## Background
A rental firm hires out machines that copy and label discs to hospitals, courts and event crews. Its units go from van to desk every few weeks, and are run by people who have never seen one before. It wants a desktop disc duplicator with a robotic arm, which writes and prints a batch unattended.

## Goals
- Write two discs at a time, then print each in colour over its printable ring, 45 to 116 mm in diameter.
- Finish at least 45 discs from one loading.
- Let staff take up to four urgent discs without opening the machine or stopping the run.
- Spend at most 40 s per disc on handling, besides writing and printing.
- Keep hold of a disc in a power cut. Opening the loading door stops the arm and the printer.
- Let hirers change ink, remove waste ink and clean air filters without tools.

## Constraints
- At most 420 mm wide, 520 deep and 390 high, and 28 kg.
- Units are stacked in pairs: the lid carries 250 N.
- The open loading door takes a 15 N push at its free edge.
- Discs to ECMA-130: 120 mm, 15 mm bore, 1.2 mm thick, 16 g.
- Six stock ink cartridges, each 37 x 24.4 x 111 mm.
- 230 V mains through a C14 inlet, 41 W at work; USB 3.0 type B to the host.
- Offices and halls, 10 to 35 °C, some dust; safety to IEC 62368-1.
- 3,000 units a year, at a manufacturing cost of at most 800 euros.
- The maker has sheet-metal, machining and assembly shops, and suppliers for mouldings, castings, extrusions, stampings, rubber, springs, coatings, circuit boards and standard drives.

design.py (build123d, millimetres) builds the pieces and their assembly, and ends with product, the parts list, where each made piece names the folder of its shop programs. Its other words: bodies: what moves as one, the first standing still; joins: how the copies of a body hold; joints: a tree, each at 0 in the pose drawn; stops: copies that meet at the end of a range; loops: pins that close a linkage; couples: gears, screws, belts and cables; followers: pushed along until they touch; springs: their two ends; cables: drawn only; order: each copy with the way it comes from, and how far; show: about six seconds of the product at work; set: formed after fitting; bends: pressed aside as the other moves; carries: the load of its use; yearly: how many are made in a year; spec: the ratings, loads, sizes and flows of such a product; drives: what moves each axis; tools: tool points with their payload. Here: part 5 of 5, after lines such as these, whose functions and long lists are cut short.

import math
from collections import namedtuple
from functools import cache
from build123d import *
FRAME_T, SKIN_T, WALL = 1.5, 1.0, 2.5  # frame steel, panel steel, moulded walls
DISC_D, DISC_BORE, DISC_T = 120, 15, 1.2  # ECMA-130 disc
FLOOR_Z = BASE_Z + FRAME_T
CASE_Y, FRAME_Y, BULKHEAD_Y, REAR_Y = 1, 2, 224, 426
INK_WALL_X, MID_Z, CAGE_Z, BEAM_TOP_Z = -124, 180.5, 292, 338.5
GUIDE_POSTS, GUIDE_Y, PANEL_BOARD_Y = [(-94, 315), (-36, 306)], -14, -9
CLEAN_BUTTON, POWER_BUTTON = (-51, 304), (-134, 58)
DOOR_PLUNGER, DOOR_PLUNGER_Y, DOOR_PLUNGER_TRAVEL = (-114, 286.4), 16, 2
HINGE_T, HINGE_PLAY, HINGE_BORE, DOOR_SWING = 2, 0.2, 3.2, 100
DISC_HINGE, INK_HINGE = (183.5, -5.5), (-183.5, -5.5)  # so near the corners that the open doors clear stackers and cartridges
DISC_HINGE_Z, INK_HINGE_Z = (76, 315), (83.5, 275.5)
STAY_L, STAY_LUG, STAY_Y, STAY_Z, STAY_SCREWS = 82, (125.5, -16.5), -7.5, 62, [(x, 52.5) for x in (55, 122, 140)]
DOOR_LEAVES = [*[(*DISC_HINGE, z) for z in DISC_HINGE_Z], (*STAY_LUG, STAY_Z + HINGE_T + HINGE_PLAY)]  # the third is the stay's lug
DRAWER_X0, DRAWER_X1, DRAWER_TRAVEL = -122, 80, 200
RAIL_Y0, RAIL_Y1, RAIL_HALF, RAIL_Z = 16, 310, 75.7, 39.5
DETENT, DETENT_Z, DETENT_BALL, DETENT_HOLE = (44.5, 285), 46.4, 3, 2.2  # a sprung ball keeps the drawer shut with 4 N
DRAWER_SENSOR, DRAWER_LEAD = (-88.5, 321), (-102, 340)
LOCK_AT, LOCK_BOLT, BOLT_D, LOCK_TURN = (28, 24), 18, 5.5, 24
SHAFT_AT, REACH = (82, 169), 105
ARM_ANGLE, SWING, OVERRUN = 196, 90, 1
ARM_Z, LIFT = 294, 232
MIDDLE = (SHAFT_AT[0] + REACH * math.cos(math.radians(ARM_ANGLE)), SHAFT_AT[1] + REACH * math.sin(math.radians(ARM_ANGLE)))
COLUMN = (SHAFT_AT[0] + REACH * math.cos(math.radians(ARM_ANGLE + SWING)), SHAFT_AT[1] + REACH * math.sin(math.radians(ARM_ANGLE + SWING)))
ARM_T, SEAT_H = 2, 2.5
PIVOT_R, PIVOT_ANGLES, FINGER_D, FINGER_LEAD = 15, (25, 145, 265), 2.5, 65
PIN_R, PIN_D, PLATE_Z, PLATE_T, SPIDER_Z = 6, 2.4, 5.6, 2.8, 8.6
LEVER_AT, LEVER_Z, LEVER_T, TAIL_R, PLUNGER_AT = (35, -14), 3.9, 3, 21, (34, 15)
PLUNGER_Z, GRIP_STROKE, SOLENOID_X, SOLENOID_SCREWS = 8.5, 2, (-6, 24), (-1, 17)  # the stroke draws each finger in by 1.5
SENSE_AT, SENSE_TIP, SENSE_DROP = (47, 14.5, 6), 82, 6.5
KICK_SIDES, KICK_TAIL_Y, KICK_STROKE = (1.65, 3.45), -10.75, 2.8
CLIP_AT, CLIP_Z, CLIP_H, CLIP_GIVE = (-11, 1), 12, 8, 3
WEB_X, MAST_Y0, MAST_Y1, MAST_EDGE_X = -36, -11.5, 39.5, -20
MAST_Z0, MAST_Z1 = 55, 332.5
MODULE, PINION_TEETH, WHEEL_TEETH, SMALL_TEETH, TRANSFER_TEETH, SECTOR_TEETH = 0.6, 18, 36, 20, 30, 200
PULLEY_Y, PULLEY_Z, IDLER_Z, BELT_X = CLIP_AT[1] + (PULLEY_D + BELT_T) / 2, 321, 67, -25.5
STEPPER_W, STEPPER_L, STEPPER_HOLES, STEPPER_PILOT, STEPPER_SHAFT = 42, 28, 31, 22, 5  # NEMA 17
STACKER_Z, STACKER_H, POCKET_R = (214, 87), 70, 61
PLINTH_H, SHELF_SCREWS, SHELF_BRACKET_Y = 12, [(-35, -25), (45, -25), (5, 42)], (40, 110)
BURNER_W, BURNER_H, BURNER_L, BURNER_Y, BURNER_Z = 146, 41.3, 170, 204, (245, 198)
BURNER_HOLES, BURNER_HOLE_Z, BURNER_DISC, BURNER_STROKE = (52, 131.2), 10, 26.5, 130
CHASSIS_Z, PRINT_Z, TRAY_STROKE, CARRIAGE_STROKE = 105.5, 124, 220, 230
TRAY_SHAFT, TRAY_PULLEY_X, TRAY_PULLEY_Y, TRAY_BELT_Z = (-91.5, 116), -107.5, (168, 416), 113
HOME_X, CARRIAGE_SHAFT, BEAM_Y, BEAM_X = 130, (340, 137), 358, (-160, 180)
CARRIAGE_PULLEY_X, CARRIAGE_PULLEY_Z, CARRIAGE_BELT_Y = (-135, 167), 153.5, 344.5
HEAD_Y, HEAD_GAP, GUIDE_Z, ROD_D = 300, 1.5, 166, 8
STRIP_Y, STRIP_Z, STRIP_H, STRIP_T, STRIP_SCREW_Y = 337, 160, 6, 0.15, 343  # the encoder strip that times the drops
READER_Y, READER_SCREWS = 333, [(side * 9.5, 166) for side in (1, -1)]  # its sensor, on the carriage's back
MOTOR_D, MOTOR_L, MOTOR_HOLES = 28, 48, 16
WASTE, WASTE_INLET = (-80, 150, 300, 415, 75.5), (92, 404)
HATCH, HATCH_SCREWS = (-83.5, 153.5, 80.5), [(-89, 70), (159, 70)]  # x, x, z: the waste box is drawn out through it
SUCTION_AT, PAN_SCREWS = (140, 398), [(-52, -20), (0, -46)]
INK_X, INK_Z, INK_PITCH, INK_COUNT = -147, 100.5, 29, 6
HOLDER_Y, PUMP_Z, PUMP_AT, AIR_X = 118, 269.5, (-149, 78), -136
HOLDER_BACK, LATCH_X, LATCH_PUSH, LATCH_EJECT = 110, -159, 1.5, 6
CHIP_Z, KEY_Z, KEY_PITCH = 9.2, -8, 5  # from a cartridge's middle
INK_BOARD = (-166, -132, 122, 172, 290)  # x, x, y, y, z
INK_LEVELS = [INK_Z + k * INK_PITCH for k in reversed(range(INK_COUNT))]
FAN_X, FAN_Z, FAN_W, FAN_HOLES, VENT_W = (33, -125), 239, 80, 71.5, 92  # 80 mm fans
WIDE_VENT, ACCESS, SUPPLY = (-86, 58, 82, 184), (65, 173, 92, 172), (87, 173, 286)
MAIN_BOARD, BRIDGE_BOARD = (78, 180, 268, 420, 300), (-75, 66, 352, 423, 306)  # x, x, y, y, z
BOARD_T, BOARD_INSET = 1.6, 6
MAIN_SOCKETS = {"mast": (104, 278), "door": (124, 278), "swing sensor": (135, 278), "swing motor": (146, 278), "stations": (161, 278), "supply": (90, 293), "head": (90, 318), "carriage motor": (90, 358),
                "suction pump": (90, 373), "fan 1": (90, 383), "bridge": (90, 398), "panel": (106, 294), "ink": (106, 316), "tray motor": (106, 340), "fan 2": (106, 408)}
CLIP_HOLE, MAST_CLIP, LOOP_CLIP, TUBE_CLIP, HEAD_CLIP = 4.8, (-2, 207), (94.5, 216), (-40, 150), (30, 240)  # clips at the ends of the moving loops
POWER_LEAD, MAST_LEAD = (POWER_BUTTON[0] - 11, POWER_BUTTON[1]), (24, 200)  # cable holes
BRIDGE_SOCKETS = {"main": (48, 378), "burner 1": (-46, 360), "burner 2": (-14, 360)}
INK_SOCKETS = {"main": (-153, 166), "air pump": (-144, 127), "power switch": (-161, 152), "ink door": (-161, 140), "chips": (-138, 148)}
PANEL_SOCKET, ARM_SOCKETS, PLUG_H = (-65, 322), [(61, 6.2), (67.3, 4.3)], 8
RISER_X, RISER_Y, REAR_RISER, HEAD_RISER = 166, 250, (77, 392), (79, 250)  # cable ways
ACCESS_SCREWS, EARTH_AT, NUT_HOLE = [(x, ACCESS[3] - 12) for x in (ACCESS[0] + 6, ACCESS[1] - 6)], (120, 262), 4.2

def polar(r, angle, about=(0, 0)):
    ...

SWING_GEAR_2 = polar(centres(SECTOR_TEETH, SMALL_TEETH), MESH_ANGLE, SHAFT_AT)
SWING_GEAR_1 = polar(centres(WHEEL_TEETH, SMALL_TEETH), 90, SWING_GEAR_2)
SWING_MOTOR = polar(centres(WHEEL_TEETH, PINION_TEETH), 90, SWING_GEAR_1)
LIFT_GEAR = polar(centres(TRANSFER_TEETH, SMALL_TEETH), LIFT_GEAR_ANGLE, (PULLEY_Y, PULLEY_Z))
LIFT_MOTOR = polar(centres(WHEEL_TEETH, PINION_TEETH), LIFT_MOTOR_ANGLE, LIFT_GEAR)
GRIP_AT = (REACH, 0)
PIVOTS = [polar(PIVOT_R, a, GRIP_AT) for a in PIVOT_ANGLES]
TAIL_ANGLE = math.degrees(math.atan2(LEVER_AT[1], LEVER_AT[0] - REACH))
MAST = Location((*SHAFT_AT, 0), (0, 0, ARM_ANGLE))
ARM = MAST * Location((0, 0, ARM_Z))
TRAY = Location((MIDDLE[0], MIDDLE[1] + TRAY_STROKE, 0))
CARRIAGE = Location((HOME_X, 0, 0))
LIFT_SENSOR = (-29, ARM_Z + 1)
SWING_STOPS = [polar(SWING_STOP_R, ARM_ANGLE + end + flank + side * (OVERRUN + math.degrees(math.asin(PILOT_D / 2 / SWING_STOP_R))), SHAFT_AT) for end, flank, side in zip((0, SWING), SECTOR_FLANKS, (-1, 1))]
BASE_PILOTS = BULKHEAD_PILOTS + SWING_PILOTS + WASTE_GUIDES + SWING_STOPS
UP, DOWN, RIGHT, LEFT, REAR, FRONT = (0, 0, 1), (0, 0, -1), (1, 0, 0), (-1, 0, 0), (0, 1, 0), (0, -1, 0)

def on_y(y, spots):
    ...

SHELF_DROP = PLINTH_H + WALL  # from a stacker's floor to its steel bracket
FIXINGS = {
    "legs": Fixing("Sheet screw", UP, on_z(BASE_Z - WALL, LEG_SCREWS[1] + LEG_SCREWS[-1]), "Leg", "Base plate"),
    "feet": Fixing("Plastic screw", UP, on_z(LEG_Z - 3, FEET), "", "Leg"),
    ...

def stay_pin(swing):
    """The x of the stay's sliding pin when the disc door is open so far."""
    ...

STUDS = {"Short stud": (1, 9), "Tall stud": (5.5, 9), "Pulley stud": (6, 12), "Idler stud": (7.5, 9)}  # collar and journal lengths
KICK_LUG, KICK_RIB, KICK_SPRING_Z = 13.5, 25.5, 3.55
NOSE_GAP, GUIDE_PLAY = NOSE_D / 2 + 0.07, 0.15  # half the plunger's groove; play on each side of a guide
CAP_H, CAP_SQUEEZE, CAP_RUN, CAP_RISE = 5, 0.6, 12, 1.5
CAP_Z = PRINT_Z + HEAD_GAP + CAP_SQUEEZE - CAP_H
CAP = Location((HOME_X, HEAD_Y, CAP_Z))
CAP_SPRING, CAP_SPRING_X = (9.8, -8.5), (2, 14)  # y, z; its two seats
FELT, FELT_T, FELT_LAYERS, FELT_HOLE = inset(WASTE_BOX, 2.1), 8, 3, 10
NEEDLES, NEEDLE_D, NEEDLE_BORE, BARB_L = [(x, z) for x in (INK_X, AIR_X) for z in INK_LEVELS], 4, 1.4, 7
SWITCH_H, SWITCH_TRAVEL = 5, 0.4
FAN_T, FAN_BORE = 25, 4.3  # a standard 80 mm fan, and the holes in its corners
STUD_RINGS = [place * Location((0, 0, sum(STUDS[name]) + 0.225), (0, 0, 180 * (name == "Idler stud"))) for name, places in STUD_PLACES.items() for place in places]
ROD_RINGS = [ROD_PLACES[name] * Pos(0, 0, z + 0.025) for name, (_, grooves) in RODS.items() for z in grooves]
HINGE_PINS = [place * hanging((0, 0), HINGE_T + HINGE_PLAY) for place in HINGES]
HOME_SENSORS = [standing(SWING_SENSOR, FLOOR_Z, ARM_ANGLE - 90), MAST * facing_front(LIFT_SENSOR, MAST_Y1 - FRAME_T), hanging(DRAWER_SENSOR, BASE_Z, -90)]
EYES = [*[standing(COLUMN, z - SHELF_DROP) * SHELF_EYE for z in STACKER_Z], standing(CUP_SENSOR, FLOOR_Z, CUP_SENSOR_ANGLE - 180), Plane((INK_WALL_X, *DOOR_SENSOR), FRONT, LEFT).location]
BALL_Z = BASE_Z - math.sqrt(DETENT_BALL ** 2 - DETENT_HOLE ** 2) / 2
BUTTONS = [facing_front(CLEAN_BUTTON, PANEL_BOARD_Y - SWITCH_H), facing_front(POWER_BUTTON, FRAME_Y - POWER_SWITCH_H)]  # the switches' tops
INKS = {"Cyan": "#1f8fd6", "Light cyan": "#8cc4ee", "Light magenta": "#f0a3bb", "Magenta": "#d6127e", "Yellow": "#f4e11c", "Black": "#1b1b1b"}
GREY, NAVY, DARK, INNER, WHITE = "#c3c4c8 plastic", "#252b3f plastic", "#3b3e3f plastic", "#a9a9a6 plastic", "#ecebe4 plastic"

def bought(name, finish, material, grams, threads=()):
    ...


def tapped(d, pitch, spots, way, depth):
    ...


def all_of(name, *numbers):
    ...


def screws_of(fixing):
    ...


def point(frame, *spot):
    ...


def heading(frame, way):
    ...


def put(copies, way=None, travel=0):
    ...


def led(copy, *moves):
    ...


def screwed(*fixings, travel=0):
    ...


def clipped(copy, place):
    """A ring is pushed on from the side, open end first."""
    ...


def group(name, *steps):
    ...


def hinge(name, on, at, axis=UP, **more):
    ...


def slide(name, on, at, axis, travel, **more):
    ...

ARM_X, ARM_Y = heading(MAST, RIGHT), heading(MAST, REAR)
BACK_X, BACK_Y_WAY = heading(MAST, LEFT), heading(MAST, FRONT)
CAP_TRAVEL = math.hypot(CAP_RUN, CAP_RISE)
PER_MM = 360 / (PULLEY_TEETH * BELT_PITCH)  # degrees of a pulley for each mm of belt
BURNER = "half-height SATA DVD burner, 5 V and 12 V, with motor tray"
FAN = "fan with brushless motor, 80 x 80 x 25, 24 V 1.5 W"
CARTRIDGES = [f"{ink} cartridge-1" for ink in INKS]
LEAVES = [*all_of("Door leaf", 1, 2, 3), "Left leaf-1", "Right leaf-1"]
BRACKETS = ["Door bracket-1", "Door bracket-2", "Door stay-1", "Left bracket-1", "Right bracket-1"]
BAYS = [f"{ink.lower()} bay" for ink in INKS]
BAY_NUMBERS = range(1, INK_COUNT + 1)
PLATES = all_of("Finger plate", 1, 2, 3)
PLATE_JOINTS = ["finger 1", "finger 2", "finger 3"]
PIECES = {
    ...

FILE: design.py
    "Burner": bought(BURNER, "#55585c paint", "steel", 720, [t for s in (1, -1) for t in tapped(3, 0.5, [(s * BURNER_W / 2, y, BURNER_HOLE_Z) for y in BURNER_HOLES], (-s, 0, 0), 5)]),
    "Burner tray": bought(BURNER, "black plastic", "ABS", 70),
    "Print head": bought("piezo inkjet head, 6 x 180 nozzles, with dampers and driver", "black plastic", "PPS-GF40", 110, tapped(3, 0.5, on_y(328, [s[::2] for s in FIXINGS["head"].spots]), FRONT, 5)),
    "Encoder strip": bought("linear encoder strip, 180 lines an inch, etched, 6 x 0.15", "stainless steel", "stainless steel 304", 2.5),
    "Strip sensor": bought("slotted two-channel optical encoder 3.3 V, 180 lines an inch, with plug", "black plastic", "PC", 1.2),
    "Suction pump": bought("peristaltic pump 24 V 3 W", "black plastic", "PA6", 85),
    "Air pump": bought("diaphragm air pump 24 V 3 W with 30 kPa relief valve and two-pole pressure switch, one pole in series", WHITE, "PA6", 110),
    **{f"{ink} cartridge": bought(f"ink cartridge, {ink.lower()}, with chip and colour key", f"{colour} plastic", "PP", 75) for ink, colour in INKS.items()},
    "Supply": bought("enclosed power supply 100-240 V, 24 V 3 A, 12 V 4 A, 5 V 5 A, with earthed C14 inlet and fuse", "zinc steel", "steel", 1050, tapped(3, 0.5, on_y(REAR_Y, [s[::2] for s in FIXINGS["supply"].spots]), FRONT, 5)),
    "Fan": bought(FAN, "black plastic", "PBT-GF30", 55), "Impeller": bought(FAN, "black plastic", "PBT-GF30", 25),
    "USB socket": bought("USB 3.0 type B socket for boards", "nickel", "brass", 4),
    "SATA socket": bought("upright SATA data socket, 7 ways, for boards", "black plastic", "PA6", 1),
    "Disc": {**bought("printable disc 120 mm", "white plastic", "PC", 16), "prop": True},
}

BODIES = {
    "frame": ["Base plate-1"],
    "swing": ["Mast-1", "Mast top plate-1", "Idler plate-1", "Belt washer-1", "Cable clip-1", "Guide shaft-1", "Sector gear-1", "Stepper-2", "Lift belt-1", "Small grommet-2", "Short stud-2", "Pulley stud-1", "Idler stud-1", *all_of("Stud ring", 2, 5, 6), "Home sensor-2",
              *screws_of("sector"), *screws_of("mast top"), *screws_of("idler plate"), *screws_of("lift motor"), *screws_of("lift sensor")],
    "lift": ["Arm base-1", "Arm cover-1", "Arm bush-1", "Arm bush-2", "Solenoid-1", "Arm board-1", "Disc sensor-1", "Clip pin-1", "Clip ring-1", "Clip spring-1", "Grip spring-1", "Separator spring-1", "Disc-1",
             *screws_of("arm cover"), *screws_of("solenoid"), *screws_of("arm board")],
    "belt clip": ["Belt clip-1"], "grip": ["Plunger-1"], "grip lever": ["Grip lever-1"], "grip spider": ["Grip spider-1"], "sensing lever": ["Sensing lever-1"], "separator": ["Separator-1"],
    **{name: [plate, f"Finger-{k + 1}"] for k, (name, plate) in enumerate(zip(PLATE_JOINTS, PLATES))},
    "swing rotor": ["Stepper rotor-1", "Pinion-1"], "swing gear 1": ["Compound gear-1"], "swing gear 2": ["Compound gear-2"],
    "lift rotor": ["Stepper rotor-2", "Pinion-2"], "lift gear": ["Compound gear-3"], "lift pulley": ["Lift pulley-1"], "lift idler": ["Idler-1"],
    "carriage": ["Carriage-1", "Print head-1", "Slide bush-1", "Slide bush-2", "Strip sensor-1", *screws_of("head"), *screws_of("strip sensor")], "carriage rotor": ["Printer rotor-1", "Motor pulley-1"], "carriage idler": ["Idler-2"],
    "print tray": ["Print tray-1", "Slide bush-3", "Slide bush-4"], "tray rotor": ["Printer rotor-2", "Motor pulley-2"], "tray idler": ["Idler-3"],
    "cap": ["Cap sled-1", "Head cap-1", *all_of("Cap pin", 1, 2, 3, 4)], "burner 1": ["Burner tray-1"], "burner 2": ["Burner tray-2"], "fan 1": ["Impeller-1"], "fan 2": ["Impeller-2"],
    "disc door": ["Disc door-1", "Door band-1", "Band window-1", "Window-1", *LEAVES[:3], *[s for name in ("window", "band", "disc door leaves", "disc door strikers") for s in screws_of(name)]],
    "door stay": ["Door stay-1", *all_of("Hinge pin", 3, 6), *all_of("Hinge ring", 3, 6)],
    "ink door": ["Ink door-1", *LEAVES[3:], *screws_of("ink door leaves"), *screws_of("ink door striker")],
    **{bay: [cartridge, f"Latch slider-{n}"] for n, bay, cartridge in zip(BAY_NUMBERS, BAYS, CARTRIDGES)},
    "drawer": ["Drawer-1", "Drawer cap-1", "Ball plunger-1", *screws_of("drawer cap")], "detent": ["Detent ball-1"], "lock": ["Lock lever-1"],
    "door switch": ["Door plunger-1"], "cleaning button": ["Cleaning stem-1", "Cleaning button-1"], "power button": ["Power stem-1", "Power button-1"],
}

JOINTS = [
    hinge("swing", "frame", (*SHAFT_AT, MAST_Z0), range=[-OVERRUN, SWING + OVERRUN]),
    slide("lift", "swing", (*SHAFT_AT, ARM_Z), UP, (-LIFT, 0)),
    slide("belt clip", "lift", point(ARM, *CLIP_AT, CLIP_Z), UP, (-CLIP_GIVE, 0)),
    slide("grip", "lift", point(ARM, *PLUNGER_AT, PLUNGER_Z), BACK_X, (0, GRIP_STROKE)),
    hinge("grip lever", "lift", point(ARM, *LEVER_AT, LEVER_Z)),
    hinge("grip spider", "lift", point(ARM, *GRIP_AT, SPIDER_Z)),
    *[hinge(name, "lift", point(ARM, *pivot, PLATE_Z)) for name, pivot in zip(PLATE_JOINTS, PIVOTS)],
    hinge("sensing lever", "lift", point(ARM, *SENSE_AT), BACK_Y_WAY, range=[-SENSE_DROP, 0], holds_by="load"),
    slide("separator", "lift", point(ARM, KICK_LUG, KICK_TAIL_Y, KICK_SPRING_Z), ARM_X, (-KICK_STROKE, 0)),
    *[hinge(name, "frame", (*spot, FLOOR_Z + 10)) for name, spot in (("swing gear 2", SWING_GEAR_2), ("swing gear 1", SWING_GEAR_1), ("swing rotor", SWING_MOTOR))],
    *[hinge(name, "swing", point(MAST, WEB_X + 8, *spot), ARM_X) for name, spot in (("lift pulley", (PULLEY_Y, PULLEY_Z)), ("lift gear", LIFT_GEAR), ("lift rotor", LIFT_MOTOR), ("lift idler", (PULLEY_Y, IDLER_Z)))],
    slide("carriage", "frame", (HOME_X, *CARRIAGE_SHAFT), RIGHT, (-CARRIAGE_STROKE, 0)),
    *[hinge(name, "frame", (x, CARRIAGE_BELT_Y, CARRIAGE_PULLEY_Z), FRONT) for name, x in zip(("carriage rotor", "carriage idler"), CARRIAGE_PULLEY_X)],
    slide("cap", "frame", (HOME_X, HEAD_Y, CAP_Z), Vector(CAP_RUN, 0, CAP_RISE).normalized(), (-CAP_TRAVEL, 0)),
    slide("print tray", "frame", (TRAY_SHAFT[0], TRAY.position.Y + 43, TRAY_SHAFT[1]), FRONT, (0, TRAY_STROKE)),
    *[hinge(name, "frame", (TRAY_PULLEY_X, y, TRAY_BELT_Z)) for name, y in zip(("tray rotor", "tray idler"), TRAY_PULLEY_Y)],
    *[slide(f"burner {k + 1}", "frame", (MIDDLE[0], BURNER_Y, z + BURNER_DISC), FRONT, (0, BURNER_STROKE)) for k, z in enumerate(BURNER_Z)],
    *[hinge(f"fan {k + 1}", "frame", (x, REAR_Y - 10, FAN_Z), REAR) for k, x in enumerate(FAN_X)],
    hinge("disc door", "frame", DOOR_LEAVES[0], range=[0, DOOR_SWING], holds_by="hand"),
    hinge("door stay", "disc door", DOOR_LEAVES[2]),
    hinge("ink door", "frame", (*INK_HINGE, INK_HINGE_Z[0]), DOWN, range=[0, DOOR_SWING], holds_by="hand"),
    *[slide(bay, "frame", (LATCH_X, HOLDER_BACK, z), FRONT, (-LATCH_PUSH, LATCH_EJECT), holds_by=[f"Ink latch-{n}", f"Latch slider-{n}"]) for n, bay, z in zip(BAY_NUMBERS, BAYS, INK_LEVELS)],
    slide("drawer", "frame", (MIDDLE[0], RAIL_Y0, RAIL_Z), FRONT, (0, DRAWER_TRAVEL)),
    slide("detent", "drawer", (*DETENT, BALL_Z), DOWN, (0, 0.8)),
    slide("door switch", "frame", (DOOR_PLUNGER[0], 21, DOOR_PLUNGER[1]), FRONT, (0, DOOR_PLUNGER_TRAVEL)),
    hinge("lock", "frame", (*LOCK_AT, FLOOR_Z), range=[0, LOCK_TURN], holds_by=["Wave washer-1", "Lock lever-1"]),
    *[slide(name, "frame", list(place.position), REAR, (0, SWITCH_TRAVEL)) for name, place in zip(("cleaning button", "power button"), BUTTONS)],
]

COUPLES = [
    {"follows": "swing gear 2", "drive": "swing", "ratio": -SECTOR_TEETH / SMALL_TEETH, "between": ["Compound gear-2", "Sector gear-1"]},
    {"follows": "swing gear 1", "drive": "swing gear 2", "ratio": -WHEEL_TEETH / SMALL_TEETH, "between": ["Compound gear-1", "Compound gear-2"]},
    {"follows": "swing rotor", "drive": "swing gear 1", "ratio": -WHEEL_TEETH / PINION_TEETH, "between": ["Pinion-1", "Compound gear-1"]},
    {"follows": "lift pulley", "drive": "lift", "ratio": -PER_MM, "between": ["Lift pulley-1", "Belt clip-1"], "belt": "Lift belt-1"},
    {"follows": "lift idler", "drive": "lift pulley", "between": ["Idler-1", "Lift pulley-1"], "belt": "Lift belt-1"},
    {"follows": "lift gear", "drive": "lift pulley", "ratio": -TRANSFER_TEETH / SMALL_TEETH, "between": ["Compound gear-3", "Lift pulley-1"]},
    {"follows": "lift rotor", "drive": "lift gear", "ratio": -WHEEL_TEETH / PINION_TEETH, "between": ["Pinion-2", "Compound gear-3"]},
    {"follows": "carriage rotor", "drive": "carriage", "ratio": PER_MM, "between": ["Motor pulley-1", "Carriage-1"], "belt": "Carriage belt-1"},
    {"follows": "carriage idler", "drive": "carriage rotor", "between": ["Idler-2", "Motor pulley-1"], "belt": "Carriage belt-1"},
    {"follows": "tray rotor", "drive": "print tray", "ratio": -PER_MM, "between": ["Motor pulley-2", "Print tray-1"], "belt": "Tray belt-1"},
    {"follows": "tray idler", "drive": "tray rotor", "between": ["Idler-3", "Motor pulley-2"], "belt": "Tray belt-1"},
]

LOOPS = [
    {"type": "slot", "between": ["grip", "grip lever"], "at": point(ARM, *PLUNGER_AT, LEVER_Z + 2), "axis": UP, "along": ARM_Y},
    *[{"type": "slot", "between": ["grip spider", body], "at": point(ARM, *polar(r, angle, GRIP_AT), SPIDER_Z + 1), "axis": UP, "along": heading(MAST, (*polar(1, angle), 0))}
      for body, r, angle in [("grip lever", TAIL_R, TAIL_ANGLE), *zip(PLATE_JOINTS, [PIN_R] * 3, PIVOT_ANGLES)]],
    {"type": "slot", "between": ["frame", "door stay"], "at": [stay_pin(0), STAY_Y, STAY_Z - 1], "axis": UP, "along": RIGHT},
]


def pinned(k):
    place = HINGE_PINS[k]
    return put(f"Hinge pin-{k + 1}", heading(place, DOWN), 8), clipped(f"Hinge ring-{k + 1}", place)


def hinge_steps(k, *more):
    return group(f"hinge {k + 1}", put(BRACKETS[k]), put(LEAVES[k], heading(HINGE_PINS[k], DOWN), 20), *pinned(k), *more)


def belted(copy):
    """Laid over its pulleys while they are set close."""
    return {"put": [copy], "in_place": "opened"}


def idler_steps(n, way):
    """The stud goes through its slot from behind, and its idler is clipped on from the other side."""
    return (group(f"idler {n}", put(f"Idler plate-{n}"), put(f"Idler stud-{n}", way, 8)), put(f"@idler {n}", -Vector(way), 22), put(f"Idler-{n}", way, 14), ring_on(5 + n))


def ring_on(n):
    return clipped(f"Stud ring-{n}", STUD_RINGS[n - 1])


ORDER = [
    put("Base plate-1"), put(["Short stud-1", "Short stud-3", "Tall stud-1", "Mast bush-1", "Small grommet-3"], UP, 8), put(all_of("Pilot pin", *range(1, len(BASE_PILOTS) + 1)), DOWN, 8),
    put(["Home sensor-1", "Reflex sensor-3"], UP, 5), *screwed("swing sensor", "cup sensor"), put("Home sensor-3", DOWN, 5), *screwed("drawer sensor"),
    group("drawer", put("Drawer-1"), put(["Ball plunger-1", "Detent ball-1"], UP, 8), put("Drawer cap-1", UP, 8), *screwed("drawer cap")), led("@drawer", (0, 0, -0.3), (0, -10, -0.3), (0, 0, -10)),
    put(all_of("Drawer rail", 1, 2), DOWN, 45), put(["Right leg-1", "Left leg-1"], DOWN, 45), put(all_of("Foot", 1, 2, 3, 4), DOWN, 10), *screwed("drawer rails", "legs", "feet", "drawer stop"),
    put("Lock lever-1", UP, 20), put("Wave washer-1", UP, 5), ring_on(3),
    group("mast", put("Mast-1"), put("Small grommet-2", ARM_X, 5), put("Cable clip-1", BACK_X, 8), put(["Short stud-2", "Pulley stud-1"], ARM_X, 8), put("Sector gear-1", DOWN, 10), *screwed("sector"),
          group("lift motor", put(["Stepper-2", "Stepper rotor-2"]), put("Pinion-2", ARM_X, 8)), put("@lift motor", BACK_X, 12), *screwed("lift motor"),
          put("Compound gear-3", ARM_X, 22), ring_on(2), put("Lift pulley-1", ARM_X, 18),
          group("idler", put("Idler plate-1"), put("Idler stud-1", ARM_X, 8), put("Idler-1", ARM_X, 14), ring_on(6)), put("@idler", ARM_X, 25),
          belted("Lift belt-1"), put("Belt washer-1", ARM_X, 5), ring_on(5), *screwed("idler plate", travel=25),
          led("Home sensor-2", heading(MAST, (0, -2, 0)), heading(MAST, (20, 0, 0))), *screwed("lift sensor"),
          group("arm", put("Arm base-1"), put("Arm bush-1", DOWN, 10), put("Arm bush-2", UP, 10), put("Clip spring-1", UP, 30), put("Belt clip-1", UP, 20), put("Clip pin-1", UP, 30), clipped("Clip ring-1", ARM),
                put("Separator-1", UP, 30), put("Separator spring-1", UP, 8),
                *[step for k, plate in enumerate(PLATES, 1) for step in (group(f"plate {k}", put(plate), put(f"Finger-{k}", DOWN, 4)), put(f"@plate {k}", UP, 14))],
                put("Grip lever-1", UP, 14), put("Grip spider-1", UP, 8),
                group("solenoid", put(["Solenoid-1", "Plunger-1"]), {**put("Grip spring-1", ARM_X, 30), "aside": {"Plunger-1": heading(MAST, (70, 0, 0))}}), put("@solenoid", UP, 30), *screwed("solenoid"),
                group("sensor board", put("Arm board-1"), put("Disc sensor-1", UP, 5)), put("@sensor board", UP, 8), *screwed("arm board"),
                put("Sensing lever-1", UP, 16), put("Arm cover-1", UP, 32), *screwed("arm cover"),
                {**put("Disc-1", DOWN, 10), "aside": {"Separator-1": heading(MAST, (-KICK_STROKE, 0, 0))}}),
          put("@arm", ARM_X, 40), put("Guide shaft-1", UP, 300), put("Mast top plate-1", UP, 12), *screwed("mast top")),
    {**put("@mast", UP, 25), "turn": {"at": [*SHAFT_AT, MAST_Z0], "axis": UP, "angle": 25}},
    put("Compound gear-2", UP, 14), ring_on(1), put("Compound gear-1", UP, 14), ring_on(4),
    group("swing drive", put(["Stepper-1", "Stepper rotor-1"]), put("Pinion-1", DOWN, 8), put("Swing bracket-1", DOWN, 12), *screwed("swing motor")), put("@swing drive", UP, 20), *screwed("swing bracket"),
    group("printer", put("Printer chassis-1"), put([*all_of("Wide grommet", 5, 6), "Small grommet-4"], UP, 5), put("Tray rail-1", UP, 10), put(["Printer motor-2", "Printer rotor-2"], DOWN, 20), *screwed("tray rail", "tray motor"),
          put("Motor pulley-2", UP, 12), *idler_steps(3, UP), belted("Tray belt-1"), *screwed("tray idler"),
          group("tray", put("Print tray-1"), put("Slide bush-3", FRONT, 8), put("Slide bush-4", REAR, 8)), put("@tray", UP, 20), put("Tray shaft-1", REAR, 275),
          *[clipped(f"Shaft ring-{n}", ROD_RINGS[n - 1]) for n in (4, 5)],
          put("Drip pan-1", UP, 10), put("Suction pump-1", UP, 10), *screwed("drip pan", "suction pump"), put("Cap spring-1", UP, 10), put("Cap sled-1", UP, 12),
          put(all_of("Cap pin", 1, 2), REAR, 11), put(all_of("Cap pin", 3, 4), FRONT, 11), put(["Head cap-1", "Wiper-1"], UP, 6),
          group("beam", put("Carriage beam-1"), put(["Printer motor-1", "Printer rotor-1"], REAR, 20), *screwed("carriage motor"),
                put("Motor pulley-1", FRONT, 14), *idler_steps(2, FRONT), put("Encoder strip-1", FRONT, 25), *screwed("strip left", "strip right"),
                group("carriage", put("Carriage-1"), put("Slide bush-1", RIGHT, 8), put("Slide bush-2", LEFT, 8), put("Print head-1", FRONT, 60), put("Strip sensor-1", REAR, 25), *screwed("head", "strip sensor")),
                led("@carriage", (-30, 0, 0), (0, 0, 6), (0, -30, 0)), put("Carriage shaft-1", RIGHT, 350), *[clipped(f"Shaft ring-{n}", ROD_RINGS[n - 1]) for n in (1, 2, 3)],
                belted("Carriage belt-1"), *screwed("carriage idler")),
          put("@beam", UP, 40), *screwed("beam")),
    put("@printer", UP, 60), *screwed("printer right", "printer left"),
    group("bulkhead", put("Bulkhead-1"), put(all_of("Pilot pin", len(BASE_PILOTS) + 1, len(BASE_PILOTS) + 2), DOWN, 8)),
    put("@bulkhead", UP, 300), *screwed("bulkhead"), put([*all_of("Large grommet", 1, 2, 3), *all_of("Slot grommet", 1, 2), "Tube clip-1"], REAR, 6), put("Cable clip-2", FRONT, 6),
    group("shaft bracket", put("Shaft bracket-1"), put("Mast bush-2", UP, 8)), put("@shaft bracket", UP, 10), *screwed("shaft bracket"),
    group("shelf", put("Middle shelf-1"), put(all_of("Wide grommet", 1, 2, 3, 4), UP, 5), put(["Cable clip-3", "Clinch nut-7"], DOWN, 8)),
    led("@shelf", (0, 0, 12), (0, 220, 0)), *screwed("middle shelf"), put("Earth tag-1", UP, 5), *screwed("earth"),
    led("Burner cage-1", (0, 0, 7), (0, 38, 0), (0, 0, 170)), *screwed("cage"), put("Supply-1", UP, 120),
    group("boards", put("Board shelf-1"), put([*all_of("Wide grommet", 7, 8), *all_of("Slot grommet", 3, 4)], UP, 5), put([*all_of("Low standoff", *range(1, 7)), *all_of("High standoff", 1, 2, 3, 4)], DOWN, 16), put("Main board-1", UP, 10),
          group("bridge", put("Bridge board-1"), put(["USB socket-1", "SATA socket-1", "SATA socket-2"], UP, 5)), led("@bridge", (0, -6, 0), (0, 0, 20)), *screwed("main board", "bridge board")),
    put("@boards", UP, 50), *screwed("board shelf"),
    group("ink wall", put("Ink wall-1"), put(["Door switch-1", "Door plunger-1"], RIGHT, 10), put("Reflex sensor-4", LEFT, 5), *screwed("door switch", "ink door sensor")),
    put("@ink wall", FRONT, 230), *screwed("ink wall foot"), *screwed("ink wall rear", travel=230),
    group("ink", put("Ink holder-1"), *[put([f"Ink latch-{n}", f"Latch slider-{n}"], REAR, 12) for n in BAY_NUMBERS], put(all_of("Chip contact", *BAY_NUMBERS), REAR, 15),
          put("Holder bracket-1", REAR, 80), put("Pump case-1", UP, 10), put(["Air pump-1", "Ink board-1"], UP, 35),
          *screwed("ink holder", "air pump", "ink board")), put("@ink", LEFT, 70), *screwed("holder bracket"),
    put("Upright-1", RIGHT, 10), *screwed("right upright foot", "right upright rear"),
    *[put([f"Burner-{n}", f"Burner tray-{n}"], REAR, 230) for n in (1, 2)], *screwed("burners right", "burners left"),
    put("Printer cover-1", FRONT, 230), *screwed("printer cover", travel=30),
    *[step for n, shelf in ((2, "lower shelf"), (1, "upper shelf")) for step in (
        group(f"bracket {n}", put(f"Shelf bracket-{n}"), put(all_of("Clinch nut", *range(5 + 3 * n, 8 + 3 * n)), DOWN, 5)), put(f"@bracket {n}", FRONT, 140), *screwed(f"stacker {n} bracket"),
        group(shelf, put(f"Stacker shelf-{n}"), put(f"Reflex sensor-{n}", UP, 5), *screwed(f"stacker {n} sensor")), put(f"@{shelf}", FRONT, 140), *screwed(shelf))],
    led("Deck-1", (0, 0, 14), (0, -160, 0)), *screwed("deck"), led("Stacker 3-1", (0, 0, 21), (0, -220, 0)), *[led(f"Stacker-{n}", (0, 0, PLINTH_H + 1), (0, -140, 0)) for n in (1, 2)],
    put(CARTRIDGES, FRONT, 115),
    group("front", put("Front frame-1"), put("Small grommet-1", REAR, 5), group("power", put(["Power switch-1", "Power stem-1"]), put("Power button-1", FRONT, 5)), put("@power", FRONT, 10), *screwed("power switch"),
          group("pillar", put("Front pillar-1"), put(all_of("Magnet", 1, 2, 3), FRONT, 5)), put("@pillar", FRONT, 35), *screwed("pillar"),
          group("disc door", put("Disc door-1"), put("Band window-1", FRONT, 15), put("Door band-1", FRONT, 25), put("Window-1", REAR, 35), *screwed("band", "window", "disc door strikers"),
                hinge_steps(0), put("@hinge 1", REAR, 25), hinge_steps(1), put("@hinge 2", REAR, 25),
                hinge_steps(2, put("Stay rail-1", DOWN, 15), *pinned(5)), put("@hinge 3", REAR, 30), *screwed("disc door leaves")),
          put("@disc door", FRONT, 55), *screwed("disc door brackets", "stay rail"),
          group("ink door", put("Ink door-1"), *screwed("ink door striker"), hinge_steps(3), put("@hinge 4", REAR, 25), hinge_steps(4), put("@hinge 5", REAR, 25), *screwed("ink door leaves")),
          put("@ink door", FRONT, 40), *screwed("ink door brackets"),
          group("panel", put("Control panel-1"), put("Light guide-1", REAR, 20),
                group("panel board", put("Panel board-1"), put(["Cleaning switch-1", "Cleaning stem-1"], FRONT, 5), put("Cleaning button-1", FRONT, 5)), put("@panel board", REAR, 25), *screwed("panel board"),
                put("Panel frame-1", REAR, 35), *screwed("control panel")),
          put("@panel", FRONT, 35), *screwed("panel frame")),
    put("@front", FRONT, 30), *screwed("right upright front"), *[led(screw, (0, 50, 0), (0, 0, 240)) for screw in screws_of("ink wall front")],
    put("Bay wall-1", UP, 250), *screwed("bay wall", travel=35),
    put("Upright-2", LEFT, 10), *screwed("left upright foot", "left upright rear", "left upright front"), *[led(f"Top beam-{n}", (0, 5, 0), (0, 0, 25)) for n in (1, 2)],
    group("rear", put("Rear panel-1"), put(all_of("Clinch nut", *range(1, 7), 14, 15), FRONT, 5), put(["Fan-1", "Impeller-1"], FRONT, 10), put(["Fan-2", "Impeller-2"], FRONT, 10), *screwed("fans"), put("Cable hook-1", REAR, 6)),
    put("@rear", REAR, 30), put("Access cover-1", REAR, 5), *screwed("rear foot", "rear middle", "rear top", "supply", "access cover"),
    put(["Square filter-1", "Square filter-2", "Wide filter-1"], REAR, 10), put(["Square vent-1", "Square vent-2", "Wide vent-1"], REAR, 12), put(all_of("Thumb screw", 1, 2, 3, 4), REAR, 8),
    put("Right panel-1", RIGHT, 25), put("Left panel-1", LEFT, 25), *screwed("sides below", "sides front", "sides middle", "sides rear"),
    led("Top cover-1", (0, 10, 0), (0, 0, 30)), *screwed("top"),
    group("waste", put("Waste box-1"), *[put(f"Waste felt-{k + 1}", UP, 50) for k in range(FELT_LAYERS)], put("Waste lid-1", UP, 8), *screwed("waste lid")),
    put("@waste", REAR, 140), put("Waste cover-1", REAR, 5), put(all_of("Thumb screw", 5, 6), REAR, 8),
]

JOINS = [
    *[[stud, sheet, "stake"] for stud, sheet in (("Short stud-1", "Base plate-1"), ("Short stud-2", "Mast-1"), ("Short stud-3", "Base plate-1"), ("Tall stud-1", "Base plate-1"), ("Pulley stud-1", "Mast-1"))],
    *[[f"Idler stud-{n}", f"Idler plate-{n}", "stake"] for n in (1, 2, 3)],
    *[[f"Pilot pin-{n}", sheet, "press"] for n, sheet in enumerate([*["Base plate-1"] * len(BASE_PILOTS), *["Bulkhead-1"] * 2], 1)],
    *[[a, b, "press"] for a, b in (("Mast bush-1", "Base plate-1"), ("Mast bush-2", "Shaft bracket-1"), ("Arm bush-1", "Arm base-1"), ("Arm bush-2", "Arm base-1"),
                                   ("Clip pin-1", "Arm base-1"), ("Slide bush-1", "Carriage-1"), ("Slide bush-2", "Carriage-1"), ("Slide bush-3", "Print tray-1"), ("Slide bush-4", "Print tray-1"),
                                   ("Head cap-1", "Cap sled-1"), ("Wiper-1", "Drip pan-1"), ("Ball plunger-1", "Drawer-1"), ("Cleaning button-1", "Cleaning stem-1"), ("Power button-1", "Power stem-1"))],
    *[[copy, sheet, "snap"] for copy, sheet in (("Cable hook-1", "Rear panel-1"), ("Cable clip-1", "Mast-1"), ("Cable clip-2", "Bulkhead-1"), ("Cable clip-3", "Middle shelf-1"), ("Tube clip-1", "Bulkhead-1"))],
    *[[f"{a}-{n}", f"{b}-{n}", "press"] for a, b in (("Pinion", "Stepper rotor"), ("Motor pulley", "Printer rotor")) for n in (1, 2)],
    *[[pin, "Cap sled-1", "press"] for pin in all_of("Cap pin", 1, 2, 3, 4)],
    *[[f"Finger-{k + 1}", plate, "press"] for k, plate in enumerate(PLATES)],
    *[[cartridge, f"Latch slider-{n}", "snap"] for n, cartridge in zip(BAY_NUMBERS, CARTRIDGES)],
    *[[copy, "Front pillar-1", "glue"] for copy in all_of("Magnet", 1, 2, 3)],
    *[[f"Clinch nut-{n}", sheet, "press"] for n, sheet in enumerate([*["Rear panel-1"] * 6, "Middle shelf-1", *["Shelf bracket-1"] * 3, *["Shelf bracket-2"] * 3, *["Rear panel-1"] * 2], 1)],
    *[[copy, "Board shelf-1", "press"] for copy in [*all_of("Low standoff", *range(1, 7)), *all_of("High standoff", 1, 2, 3, 4)]],
    ["Disc sensor-1", "Arm board-1", "solder"], ["Cleaning switch-1", "Panel board-1", "solder"], *[[socket, "Bridge board-1", "solder"] for socket in ("USB socket-1", "SATA socket-1", "SATA socket-2")],
    ["Stacker-1", "Stacker shelf-1", "rests"], ["Stacker-2", "Stacker shelf-2", "rests"], ["Stacker 3-1", "Base plate-1", "rests"], ["Waste box-1", "Base plate-1", "rests"],
]


def lay(body, *corners, frame=Location(), r=10):
    """Points and headings along straight runs with round bends."""
    spots = [Vector(point(frame, *c)) for c in corners]
    legs = [b - a for a, b in zip(spots, spots[1:])]
    marks = [(spots[0], legs[0])]
    for k, (corner, into, out) in enumerate(zip(spots[1:], legs, legs[1:])):
        reach = min(r * math.tan(math.radians(into.get_angle(out)) / 2), into.length * (0.49 if k else 0.98), out.length * (0.98 if out is legs[-1] else 0.49))
        marks += [(corner - into.normalized() * reach, into), (corner + out.normalized() * reach, out)]
    return [[body, [round(v, 2) for v in spot], [round(v, 3) for v in way.normalized()]] for spot, way in [*marks, (spots[-1], legs[-1])]]


def cable(d, *runs, finish="black rubber"):
    return {"d": d, "finish": finish, "through": [mark for run in runs for mark in run]}


def leads(d, *runs, finishes=("red plastic", "black plastic")):
    """Two wires side by side."""
    return [cable(d, [[body, [round(v + side * d / 2, 2) for v in spot], way] for run in runs for body, spot, way in run], finish=finish) for side, finish in zip((1, -1), finishes)]


def plug(spot, board, rise):
    """Out of a socket, up to the level of the run."""
    return (*spot, board[4] + BOARD_T + PLUG_H - 2), (*spot, rise)


def main(name, rise=320):
    return plug(MAIN_SOCKETS[name], MAIN_BOARD, rise)


def down_beside(name, to):
    """From the main board's left edge down through its shelf."""
    y = MAIN_SOCKETS[name][1]
    return *main(name), (71, y, 320), (71, y, to)


def to_mast(k, *onward):
    """Through the bulkhead, and in a hanging loop to the mast's back."""
    x, y = MAIN_SOCKETS["mast"]
    return (lay("frame", *plug((x + 4 * k, y), MAIN_BOARD, 320), (x + 4 * k, 258, 320), (x + 4 * k, 258, 285), (95 + 4 * k, 232, 258), (95 + 4 * k, 219.5, 236), (95 + 4 * k, 219.5, 200))
            + lay("swing", (-43, -2 + 4 * k, 200), (-43, -2 + 4 * k, 222), *onward, frame=MAST, r=9))


def to_shelf(k):
    """Down the right wall, under a stacker's bracket and up through its middle to its sensor."""
    x, y, z = point(EYES[k], -8, 0, 3)
    side, under = 168 + 4 * k, STACKER_Z[k] - SHELF_DROP - 5
    return lay("frame", *main("stations"), (164, 240, 302 + 4 * k), (164, 212, 302 + 4 * k), (side, 204, 285), (side, 204, under), (side, COLUMN[1] + 25, under), (x, COLUMN[1] + 8, under), (x, COLUMN[1] - 14, z), (x, y, z), r=7)


def to_floor(k, *onward):
    """Down the right riser, and across behind the swing motor."""
    x, y = RISER_X + 3, RISER_Y + 2.5 - 5 * k
    return lay("frame", *main("stations"), (x, y, 316), (x, y, 60), (x, 280 + 3 * k, 57), (-84, 280 + 3 * k, 57), *onward, r=7)


def to_air_pump(k):
    """One pair of leads feeds its motor, the other reads its pressure switch."""
    (x, y), pump = INK_SOCKETS["air pump"], PUMP_AT[0] + 2 * k
    return lay("frame", *plug((x + 2 * k, y), INK_BOARD, 308), (pump, 112, 308), (pump, 108, PUMP_Z + 20), (pump, PUMP_AT[1] + 21, PUMP_Z + 20), r=6)


def ink_tube(k):
    z, level, x = INK_LEVELS[k], 161 - 4.4 * k, INK_X - 2
    return (lay("frame", (INK_X, BARB_END, z), (INK_X, 142, z), (x, 205, level), (x, 230, level), (TUBE_CLIP[0] + 10, 230, level), r=12)
            + lay("carriage", (-4, 262, level), (-20, 262, level), (-20, HEAD_Y - 24, level), frame=CARRIAGE, r=12))


GAP_Z, PUMP_TOP, BURNER_END, BARB_END, BUS_X = 90, CHASSIS_Z + 16, BURNER_Y + BURNER_L - 3, HOLDER_BACK + BARB_L, INK_X + 4
# Mains, 100-240 V 1 A, ends in the supply's fused and earthed inlet; a lead earths the frame on a screw of its own. The supply's rails:
#   24 V 3 A to the main board, which makes 5 V 1 A and 3.3 V of it for the logic, sensors, bridge, panel and ink boards;
#   12 V 4 A and 5 V 5 A straight to the two burners.
# The shut door's switch turns on Q1, which soft-starts the MOTORS rail: opening the door stops the arm, its solenoid and the printer.
# The switch's other contact and the rail itself are two inputs of the controller U3, which holds the bridges off if they disagree.
#   swing stepper, 0.25 A: bridges U4 and U5, swing motor cable         lift stepper, 0.4 A: bridges U6 and U7, mast cable
#   carriage and tray motors, 1 A peak: bridges U8 and U9; their encoders to timers of U3 in the same cables
#   grip solenoid, 0.57 A, with a thermal fuse: switch Q2; it and the disc sensor by the arm's flat cable and the arm board
#   suction pump, 0.13 A: switch Q3; U3 counts its turns to tell when the waste box is full       fans, 0.13 A: switch Q4
#   air pump, 0.13 A: switch Q5, off unless U3 drives it, in series with its pressure switch; by the ink cable and the ink board
#   swing and lift home sensors: inputs of U3, a cable each    sensors of the three stackers and the drawer: inputs of U3, stations harness
#   ink door's sensor, power switch, pressure signal and the two-wire bus of the cartridges' chips: inputs of U3, by the ink board
#   encoder strip: its sensor is plugged in at the head, and reaches a timer of U3 by the head's cables
#   print head: 24 V and six data lines by two flat cables     lamps and cleaning button: panel board
#   host: USB socket and hub on the bridge board, with a link to U3 and, through a bridge each, a SATA cable to each burner
# No two plugs of a board fit the same socket, but for the two fans' and the two burners'.
CABLES = [
    cable(2.5, lay("frame", (EARTH_AT[0], SUPPLY[2], MID_Z + 2), (EARTH_AT[0], EARTH_AT[1] + 13, MID_Z + 2)), finish="green plastic"),
    cable(3, lay("frame", *down_beside("supply", 270), (SUPPLY[0], MAIN_SOCKETS["supply"][1], 270))),
    cable(2.4, lay("frame", *main("door"), (MAIN_SOCKETS["door"][0], 248, 320), (-112, 248, 316), (-112, 90, 308), (-117, 60, 291), (-117, 41, 291))),
    cable(3, lay("frame", *main("swing motor"), (RISER_X - 2, RISER_Y, 320), (RISER_X - 2, RISER_Y, 86), (SWING_MOTOR[0] + STEPPER_W / 2, RISER_Y, 86))),
    cable(2, lay("frame", *main("swing sensor"), (160, 240, 308), (160, 212, 304), (160, 212, 57), (160, 122, 54), (*polar(50, ARM_ANGLE + 90, SHAFT_AT), 54), (*polar(33.4, ARM_ANGLE + 90, SHAFT_AT), 54))),
    *[cable(2, to_shelf(k)) for k in (0, 1)],
    cable(2, to_floor(0, (-96, 250, 55), (-96, 222, 53), point(EYES[2], -22, 0, 3), point(EYES[2], -8, 0, 3))),
    cable(2, to_floor(1, (DRAWER_LEAD[0], 315, 58), (*DRAWER_LEAD, 58), (*DRAWER_LEAD, 41), (DRAWER_SENSOR[0], DRAWER_LEAD[1], 41), point(HOME_SENSORS[2], -5.4, 0, 7))),
    cable(3, to_mast(-1, (-43, 6, 255), (-43, 6, LIFT_MOTOR[1] - STEPPER_W / 2))),
    cable(1.5, to_mast(0, (-41, 9, 228), (-41, 26, 200), (-33, 26, 200), (-33, 30, 220), (-33, 30, LIFT_SENSOR[1] - 3))),
    *leads(0.6, to_mast(1, (-41, 9, 222), (-41, 22, 200), (-33, 22, 200), (-33, 22, 185)),
          lay("lift", (-19, 16, 8), (-19, 16, 21), (2, 12, 21), (22, 4, 12), (52, 5, 13), (*ARM_SOCKETS[0], 13), (*ARM_SOCKETS[0], 10.5), frame=ARM, r=4), finishes=["white plastic"] * 2),
    *leads(0.8, lay("lift", (18, PLUNGER_AT[1] - 6.5, 10), (18, 5, 10), (46, 1.5, 13.5), (*ARM_SOCKETS[1], 13.5), (*ARM_SOCKETS[1], 10.5), frame=ARM, r=3)),
    cable(3, lay("frame", *down_beside("carriage motor", 235), (REAR_RISER[0] - 3, REAR_RISER[1], 200), (REAR_RISER[0] - 3, REAR_RISER[1], 165), (-100, 419, CARRIAGE_PULLEY_Z),
                 (CARRIAGE_PULLEY_X[0], 419, CARRIAGE_PULLEY_Z), (CARRIAGE_PULLEY_X[0], BEAM_Y + FRAME_T + MOTOR_L, CARRIAGE_PULLEY_Z))),
    cable(3, lay("frame", *main("tray motor", 325), (-110, MAIN_SOCKETS["tray motor"][1], 325), (-RISER_X, RISER_Y, 305), (-RISER_X, RISER_Y, 70), (TRAY_PULLEY_X, RISER_Y, 70), (TRAY_PULLEY_X, TRAY_PULLEY_Y[0] + MOTOR_D / 2, 70))),
    *leads(1.3, lay("frame", *down_beside("suction pump", 240), (REAR_RISER[0] + 3, REAR_RISER[1], 200), (REAR_RISER[0] + 3, REAR_RISER[1], 160), (172, SUCTION_AT[1], 150), (172, SUCTION_AT[1], PUMP_TOP), (SUCTION_AT[0] + 19, SUCTION_AT[1], PUMP_TOP))),
    *leads(0.6, lay("frame", *down_beside("head", 250), (*HEAD_RISER, 205), (*HEAD_RISER, 174), (50, HEAD_CLIP[1], 174), (HEAD_CLIP[0] - 16, HEAD_CLIP[1], 174), r=4), lay("carriage", (5, 266, 165), (15, 266, 164), (15, HEAD_Y - 24, 163), frame=CARRIAGE, r=5), finishes=["white plastic"] * 2),
    cable(1.5, lay("carriage", (-4.5, STRIP_Y + 2, READER_SCREWS[0][1] + 3), (-4.5, STRIP_Y + 2, 174.5), (-4.5, HEAD_Y - 31, 174.5), (-4.5, HEAD_Y - 31, 164), (-4.5, HEAD_Y - 24, 164), frame=CARRIAGE, r=3)),
    *leads(1.3, lay("frame", *down_beside("fan 1", 274), (FAN_X[0] + 36, REAR_Y - FAN_T, 266))),
    *leads(1.3, lay("frame", *main("fan 2", 325), (-100, MAIN_SOCKETS["fan 2"][1], 325), (-100, MAIN_SOCKETS["fan 2"][1], FAN_Z + FAN_W / 2))),
    cable(3, lay("frame", *main("bridge", 324), *plug(BRIDGE_SOCKETS["main"], BRIDGE_BOARD, 324)[::-1])),
    *[cable(3, lay("frame", (SUPPLY[0], 397, z + 7), (MIDDLE[0] + 26, 397, z + 7), (MIDDLE[0] + 26, BURNER_END, z + 7))) for z in BURNER_Z],
    *[cable(2, lay("frame", *plug((x, y), BRIDGE_BOARD, 322), (x, 345, 322), (x, 345, 299), (x, 390, 299), (x, 390, z + 27), (MIDDLE[0], 390, z + 7), (MIDDLE[0], BURNER_END, z + 7), r=7), finish="red plastic")
      for (x, y), z in zip(list(BRIDGE_SOCKETS.values())[1:], BURNER_Z)],
    cable(3, lay("frame", *main("panel", 325), (-105, MAIN_SOCKETS["panel"][1], 325), (-105, 236, 315), (-105, 60, 315), (PANEL_SOCKET[0], 25, PANEL_SOCKET[1]), (PANEL_SOCKET[0], PANEL_BOARD_Y + BOARD_T + PLUG_H - 2, PANEL_SOCKET[1]))),
    cable(3, lay("frame", *main("ink", 325), (-120, MAIN_SOCKETS["ink"][1], 325), (-153, 260, 314), *plug(INK_SOCKETS["main"], INK_BOARD, 314)[::-1])),
    *leads(1.3, to_air_pump(-1)),
    *leads(1.3, to_air_pump(1), finishes=("white plastic", "black plastic")),
    *leads(1, lay("frame", *plug(INK_SOCKETS["power switch"], INK_BOARD, 308), (-166, 190, 308), (-166, 190, 58), (POWER_LEAD[0], 30, 58), (POWER_LEAD[0], -2.5, 58), (POWER_BUTTON[0] - 4, -2.5, 58), r=5)),
    cable(2, lay("frame", *plug(INK_SOCKETS["ink door"], INK_BOARD, 311), (-171, 196, 311), (-171, 196, 68), (INK_WALL_X - 3, 100, 68), point(EYES[3], -30, 0, 3), point(EYES[3], -8, 0, 3), r=7)),
    cable(2, lay("frame", *plug(INK_SOCKETS["chips"], INK_BOARD, 308), (BUS_X, 186, 308), (BUS_X, 186, 264), (BUS_X, 126, 264), (BUS_X, 126, INK_Z + CHIP_Z - 0.5), (BUS_X, HOLDER_Y, INK_Z + CHIP_Z - 0.5), r=6)),
    *[cable(2, lay("frame", (BUS_X, 126, z + CHIP_Z - 0.5), (BUS_X, HOLDER_Y, z + CHIP_Z - 0.5))) for z in INK_LEVELS[:-1]],
    *[cable(4, ink_tube(k), finish=f"{colour} plastic") for k, colour in enumerate(INKS.values())],
    cable(4, lay("frame", (PUMP_AT[0] + 12, PUMP_AT[1] - 7, PUMP_Z + 33), (AIR_X, 112, PUMP_Z + 33), (AIR_X, 116, PUMP_Z + 12), (AIR_X, 134, PUMP_Z + 12), (AIR_X, 134, INK_Z), (AIR_X, BARB_END, INK_Z)), finish="clear"),
    *[cable(4, lay("frame", (AIR_X, 134, z), (AIR_X, BARB_END, z)), finish="clear") for z in INK_LEVELS[:-1]],
    cable(3, lay("cap", (HOME_X, HEAD_Y, CAP_Z - 4), (HOME_X, HEAD_Y, CAP_Z - 7)),
          lay("frame", (HOME_X - CAP_RUN / 2, HEAD_Y, CHASSIS_Z - 3), (HOME_X - CAP_RUN / 2, HEAD_Y, GAP_Z), (WASTE_INLET[0], 340, GAP_Z), (WASTE_INLET[0], 380, GAP_Z), (WASTE_INLET[0], 390, PUMP_TOP), (SUCTION_AT[0] - 19, 390, PUMP_TOP)), finish="clear"),
    cable(3, lay("frame", (SUCTION_AT[0] - 19, 405, PUMP_TOP), (*WASTE_INLET, PUMP_TOP), (*WASTE_INLET, HATCH[2])), finish="clear"),
]

product = {
    "name": "Disc publisher with lift-and-swing arm",
    "yearly": 3000,
    "pieces": {name: {**piece, "set": True} if name in STUDS else piece for name, piece in PIECES.items()},
    "bodies": BODIES, "joins": JOINS, "joints": JOINTS, "couples": COUPLES, "loops": LOOPS, "cables": CABLES, "order": ORDER,
    "followers": [{"joint": "separator", "between": ["Separator-1", "Mast-1"], "toward": -1}, {"joint": "door switch", "between": ["Door plunger-1", "Disc door-1"], "toward": 1},
                  {"joint": "cap", "between": ["Cap sled-1", "Carriage-1"], "toward": -1}, {"joint": "detent", "between": ["Detent ball-1", "Base plate-1"], "toward": -1}],
    "bends": [["Wiper-1", "Print head-1"]],
    "springs": [
        {"copy": "Cap spring-1", "from": ["cap", point(CAP, CAP_SPRING_X[0], *CAP_SPRING)], "to": ["frame", point(CAP, CAP_SPRING_X[1], *CAP_SPRING)]},
        {"copy": "Clip spring-1", "from": ["lift", point(ARM, *CLIP_AT, 4.5)], "to": ["belt clip", point(ARM, *CLIP_AT, CLIP_Z)]},
        {"copy": "Grip spring-1", "from": ["lift", point(ARM, SOLENOID_X[1], PLUNGER_AT[1], PLUNGER_Z)], "to": ["grip", point(ARM, PLUNGER_AT[0] - NOSE_GAP - 1, PLUNGER_AT[1], PLUNGER_Z)]},
        {"copy": "Separator spring-1", "from": ["separator", point(ARM, KICK_LUG + KICK_STROKE, KICK_TAIL_Y, KICK_SPRING_Z)], "to": ["lift", point(ARM, KICK_RIB, KICK_TAIL_Y, KICK_SPRING_Z)]},
    ],
    "stops": [
        *[{"joint": "swing", "at": end, "between": ["Sector gear-1", f"Pilot pin-{BASE_PILOTS.index(spot) + 1}"]} for end, spot in zip((-OVERRUN, SWING + OVERRUN), SWING_STOPS)],
        {"joint": "belt clip", "at": 0, "between": ["Belt clip-1", "Clip pin-1"]},
        {"joint": "belt clip", "at": -CLIP_GIVE, "between": ["Belt clip-1", "Arm base-1"]},
        {"joint": "sensing lever", "at": -SENSE_DROP, "between": ["Sensing lever-1", "Arm base-1"]},
        {"joint": "disc door", "at": 0, "between": [screws_of("disc door strikers")[0], "Magnet-1"]},
        {"joint": "disc door", "at": DOOR_SWING, "between": ["Hinge pin-6", "Stay rail-1"]},
        {"joint": "ink door", "at": 0, "between": [screws_of("ink door striker")[0], "Magnet-3"]},
        {"joint": "ink door", "at": DOOR_SWING, "between": ["Ink door-1", BRACKETS[3]]},
        {"joint": "print tray", "at": TRAY_STROKE, "between": ["Print tray-1", "Shaft ring-4"]},
        {"joint": "cap", "at": -CAP_TRAVEL, "between": ["Cap pin-1", "Drip pan-1"]},
        {"joint": "cap", "at": 0, "between": ["Cap sled-1", "Drip pan-1"]},
        {"joint": "drawer", "at": 0, "between": ["Drawer-1", "Drawer rail-1"]},
        {"joint": "drawer", "at": DRAWER_TRAVEL, "between": ["Drawer-1", screws_of("drawer stop")[0]]},
    ],
    "drives": [
        {"joint": "swing", "by": ["Stepper-1", "Stepper rotor-1"], "rated": 0.4, "peak": 1.2, "speed": 150},  # 36:1, limited by the drivers' current
        {"joint": "lift", "by": ["Stepper-2", "Stepper rotor-2"], "rated": 10, "peak": 30, "speed": 200},  # 3:1 and 40 mm a turn; without power the motor's detent holds the arm
        {"joint": "grip", "by": ["Solenoid-1", "Plunger-1"], "rated": 4, "peak": 6, "speed": 40},
        {"joint": "carriage", "by": ["Printer motor-1", "Printer rotor-1"], "rated": 5, "peak": 9, "speed": 400},
        {"joint": "print tray", "by": ["Printer motor-2", "Printer rotor-2"], "rated": 5, "peak": 9, "speed": 150},
        *[{"joint": f"burner {n}", "by": [f"Burner-{n}", f"Burner tray-{n}"], "rated": 3, "peak": 6, "speed": 100} for n in (1, 2)],
        *[{"joint": f"fan {n}", "by": [f"Fan-{n}", f"Impeller-{n}"], "rated": 0.003, "peak": 0.005, "speed": 15000} for n in (1, 2)],
    ],
    "tools": [{"on": "Arm base-1", "at": point(ARM, *GRIP_AT, -SEAT_H), "payload_kg": 0.016}],
    "show": [
        {"move": {"swing": SWING}, "seconds": 0.7},
        {"move": {"lift": STACKER_Z[0] + SEAT_H + DISC_T + 0.2 - ARM_Z, "grip": GRIP_STROKE}, "seconds": 0.5},
        {"move": {"grip": 0}, "seconds": 0.2},
        {"move": {"lift": 0}, "seconds": 0.5},
        {"move": {"swing": 0, "burner 2": BURNER_STROKE}, "seconds": 0.7},
        {"move": {"lift": BURNER_Z[1] + BURNER_DISC + SEAT_H + DISC_T + 0.2 - ARM_Z}, "seconds": 0.5},
        {"move": {"lift": -45}, "seconds": 0.3},
        {"move": {"burner 2": 0, "print tray": TRAY_STROKE, "carriage": -CARRIAGE_STROKE}, "seconds": 0.8},
        {"move": {"lift": PRINT_Z + SEAT_H + 0.2 - ARM_Z}, "seconds": 0.7},
        {"move": {"lift": -124, "carriage": 0}, "seconds": 0.5},
        {"move": {"swing": SWING, "print tray": 0}, "seconds": 0.7},
        {"move": {"lift": STACKER_Z[1] + SEAT_H + DISC_T + 0.2 - ARM_Z}, "seconds": 0.5},
        {"move": {"grip": GRIP_STROKE}, "seconds": 0.2},
        {"move": {"disc door": 95, "drawer": 150}, "seconds": 0.9},
    ],
    "carries": [{"on": ["Top cover-1"], "newtons": 250}],  # a second unit
    "spec": {"size": [377, 465, 348], "grams": 25000, "volts": 230, "watts": 41, "hot": {"Burner cage-1": 45}},  # two drives at work warm their cage so far: an estimate
}
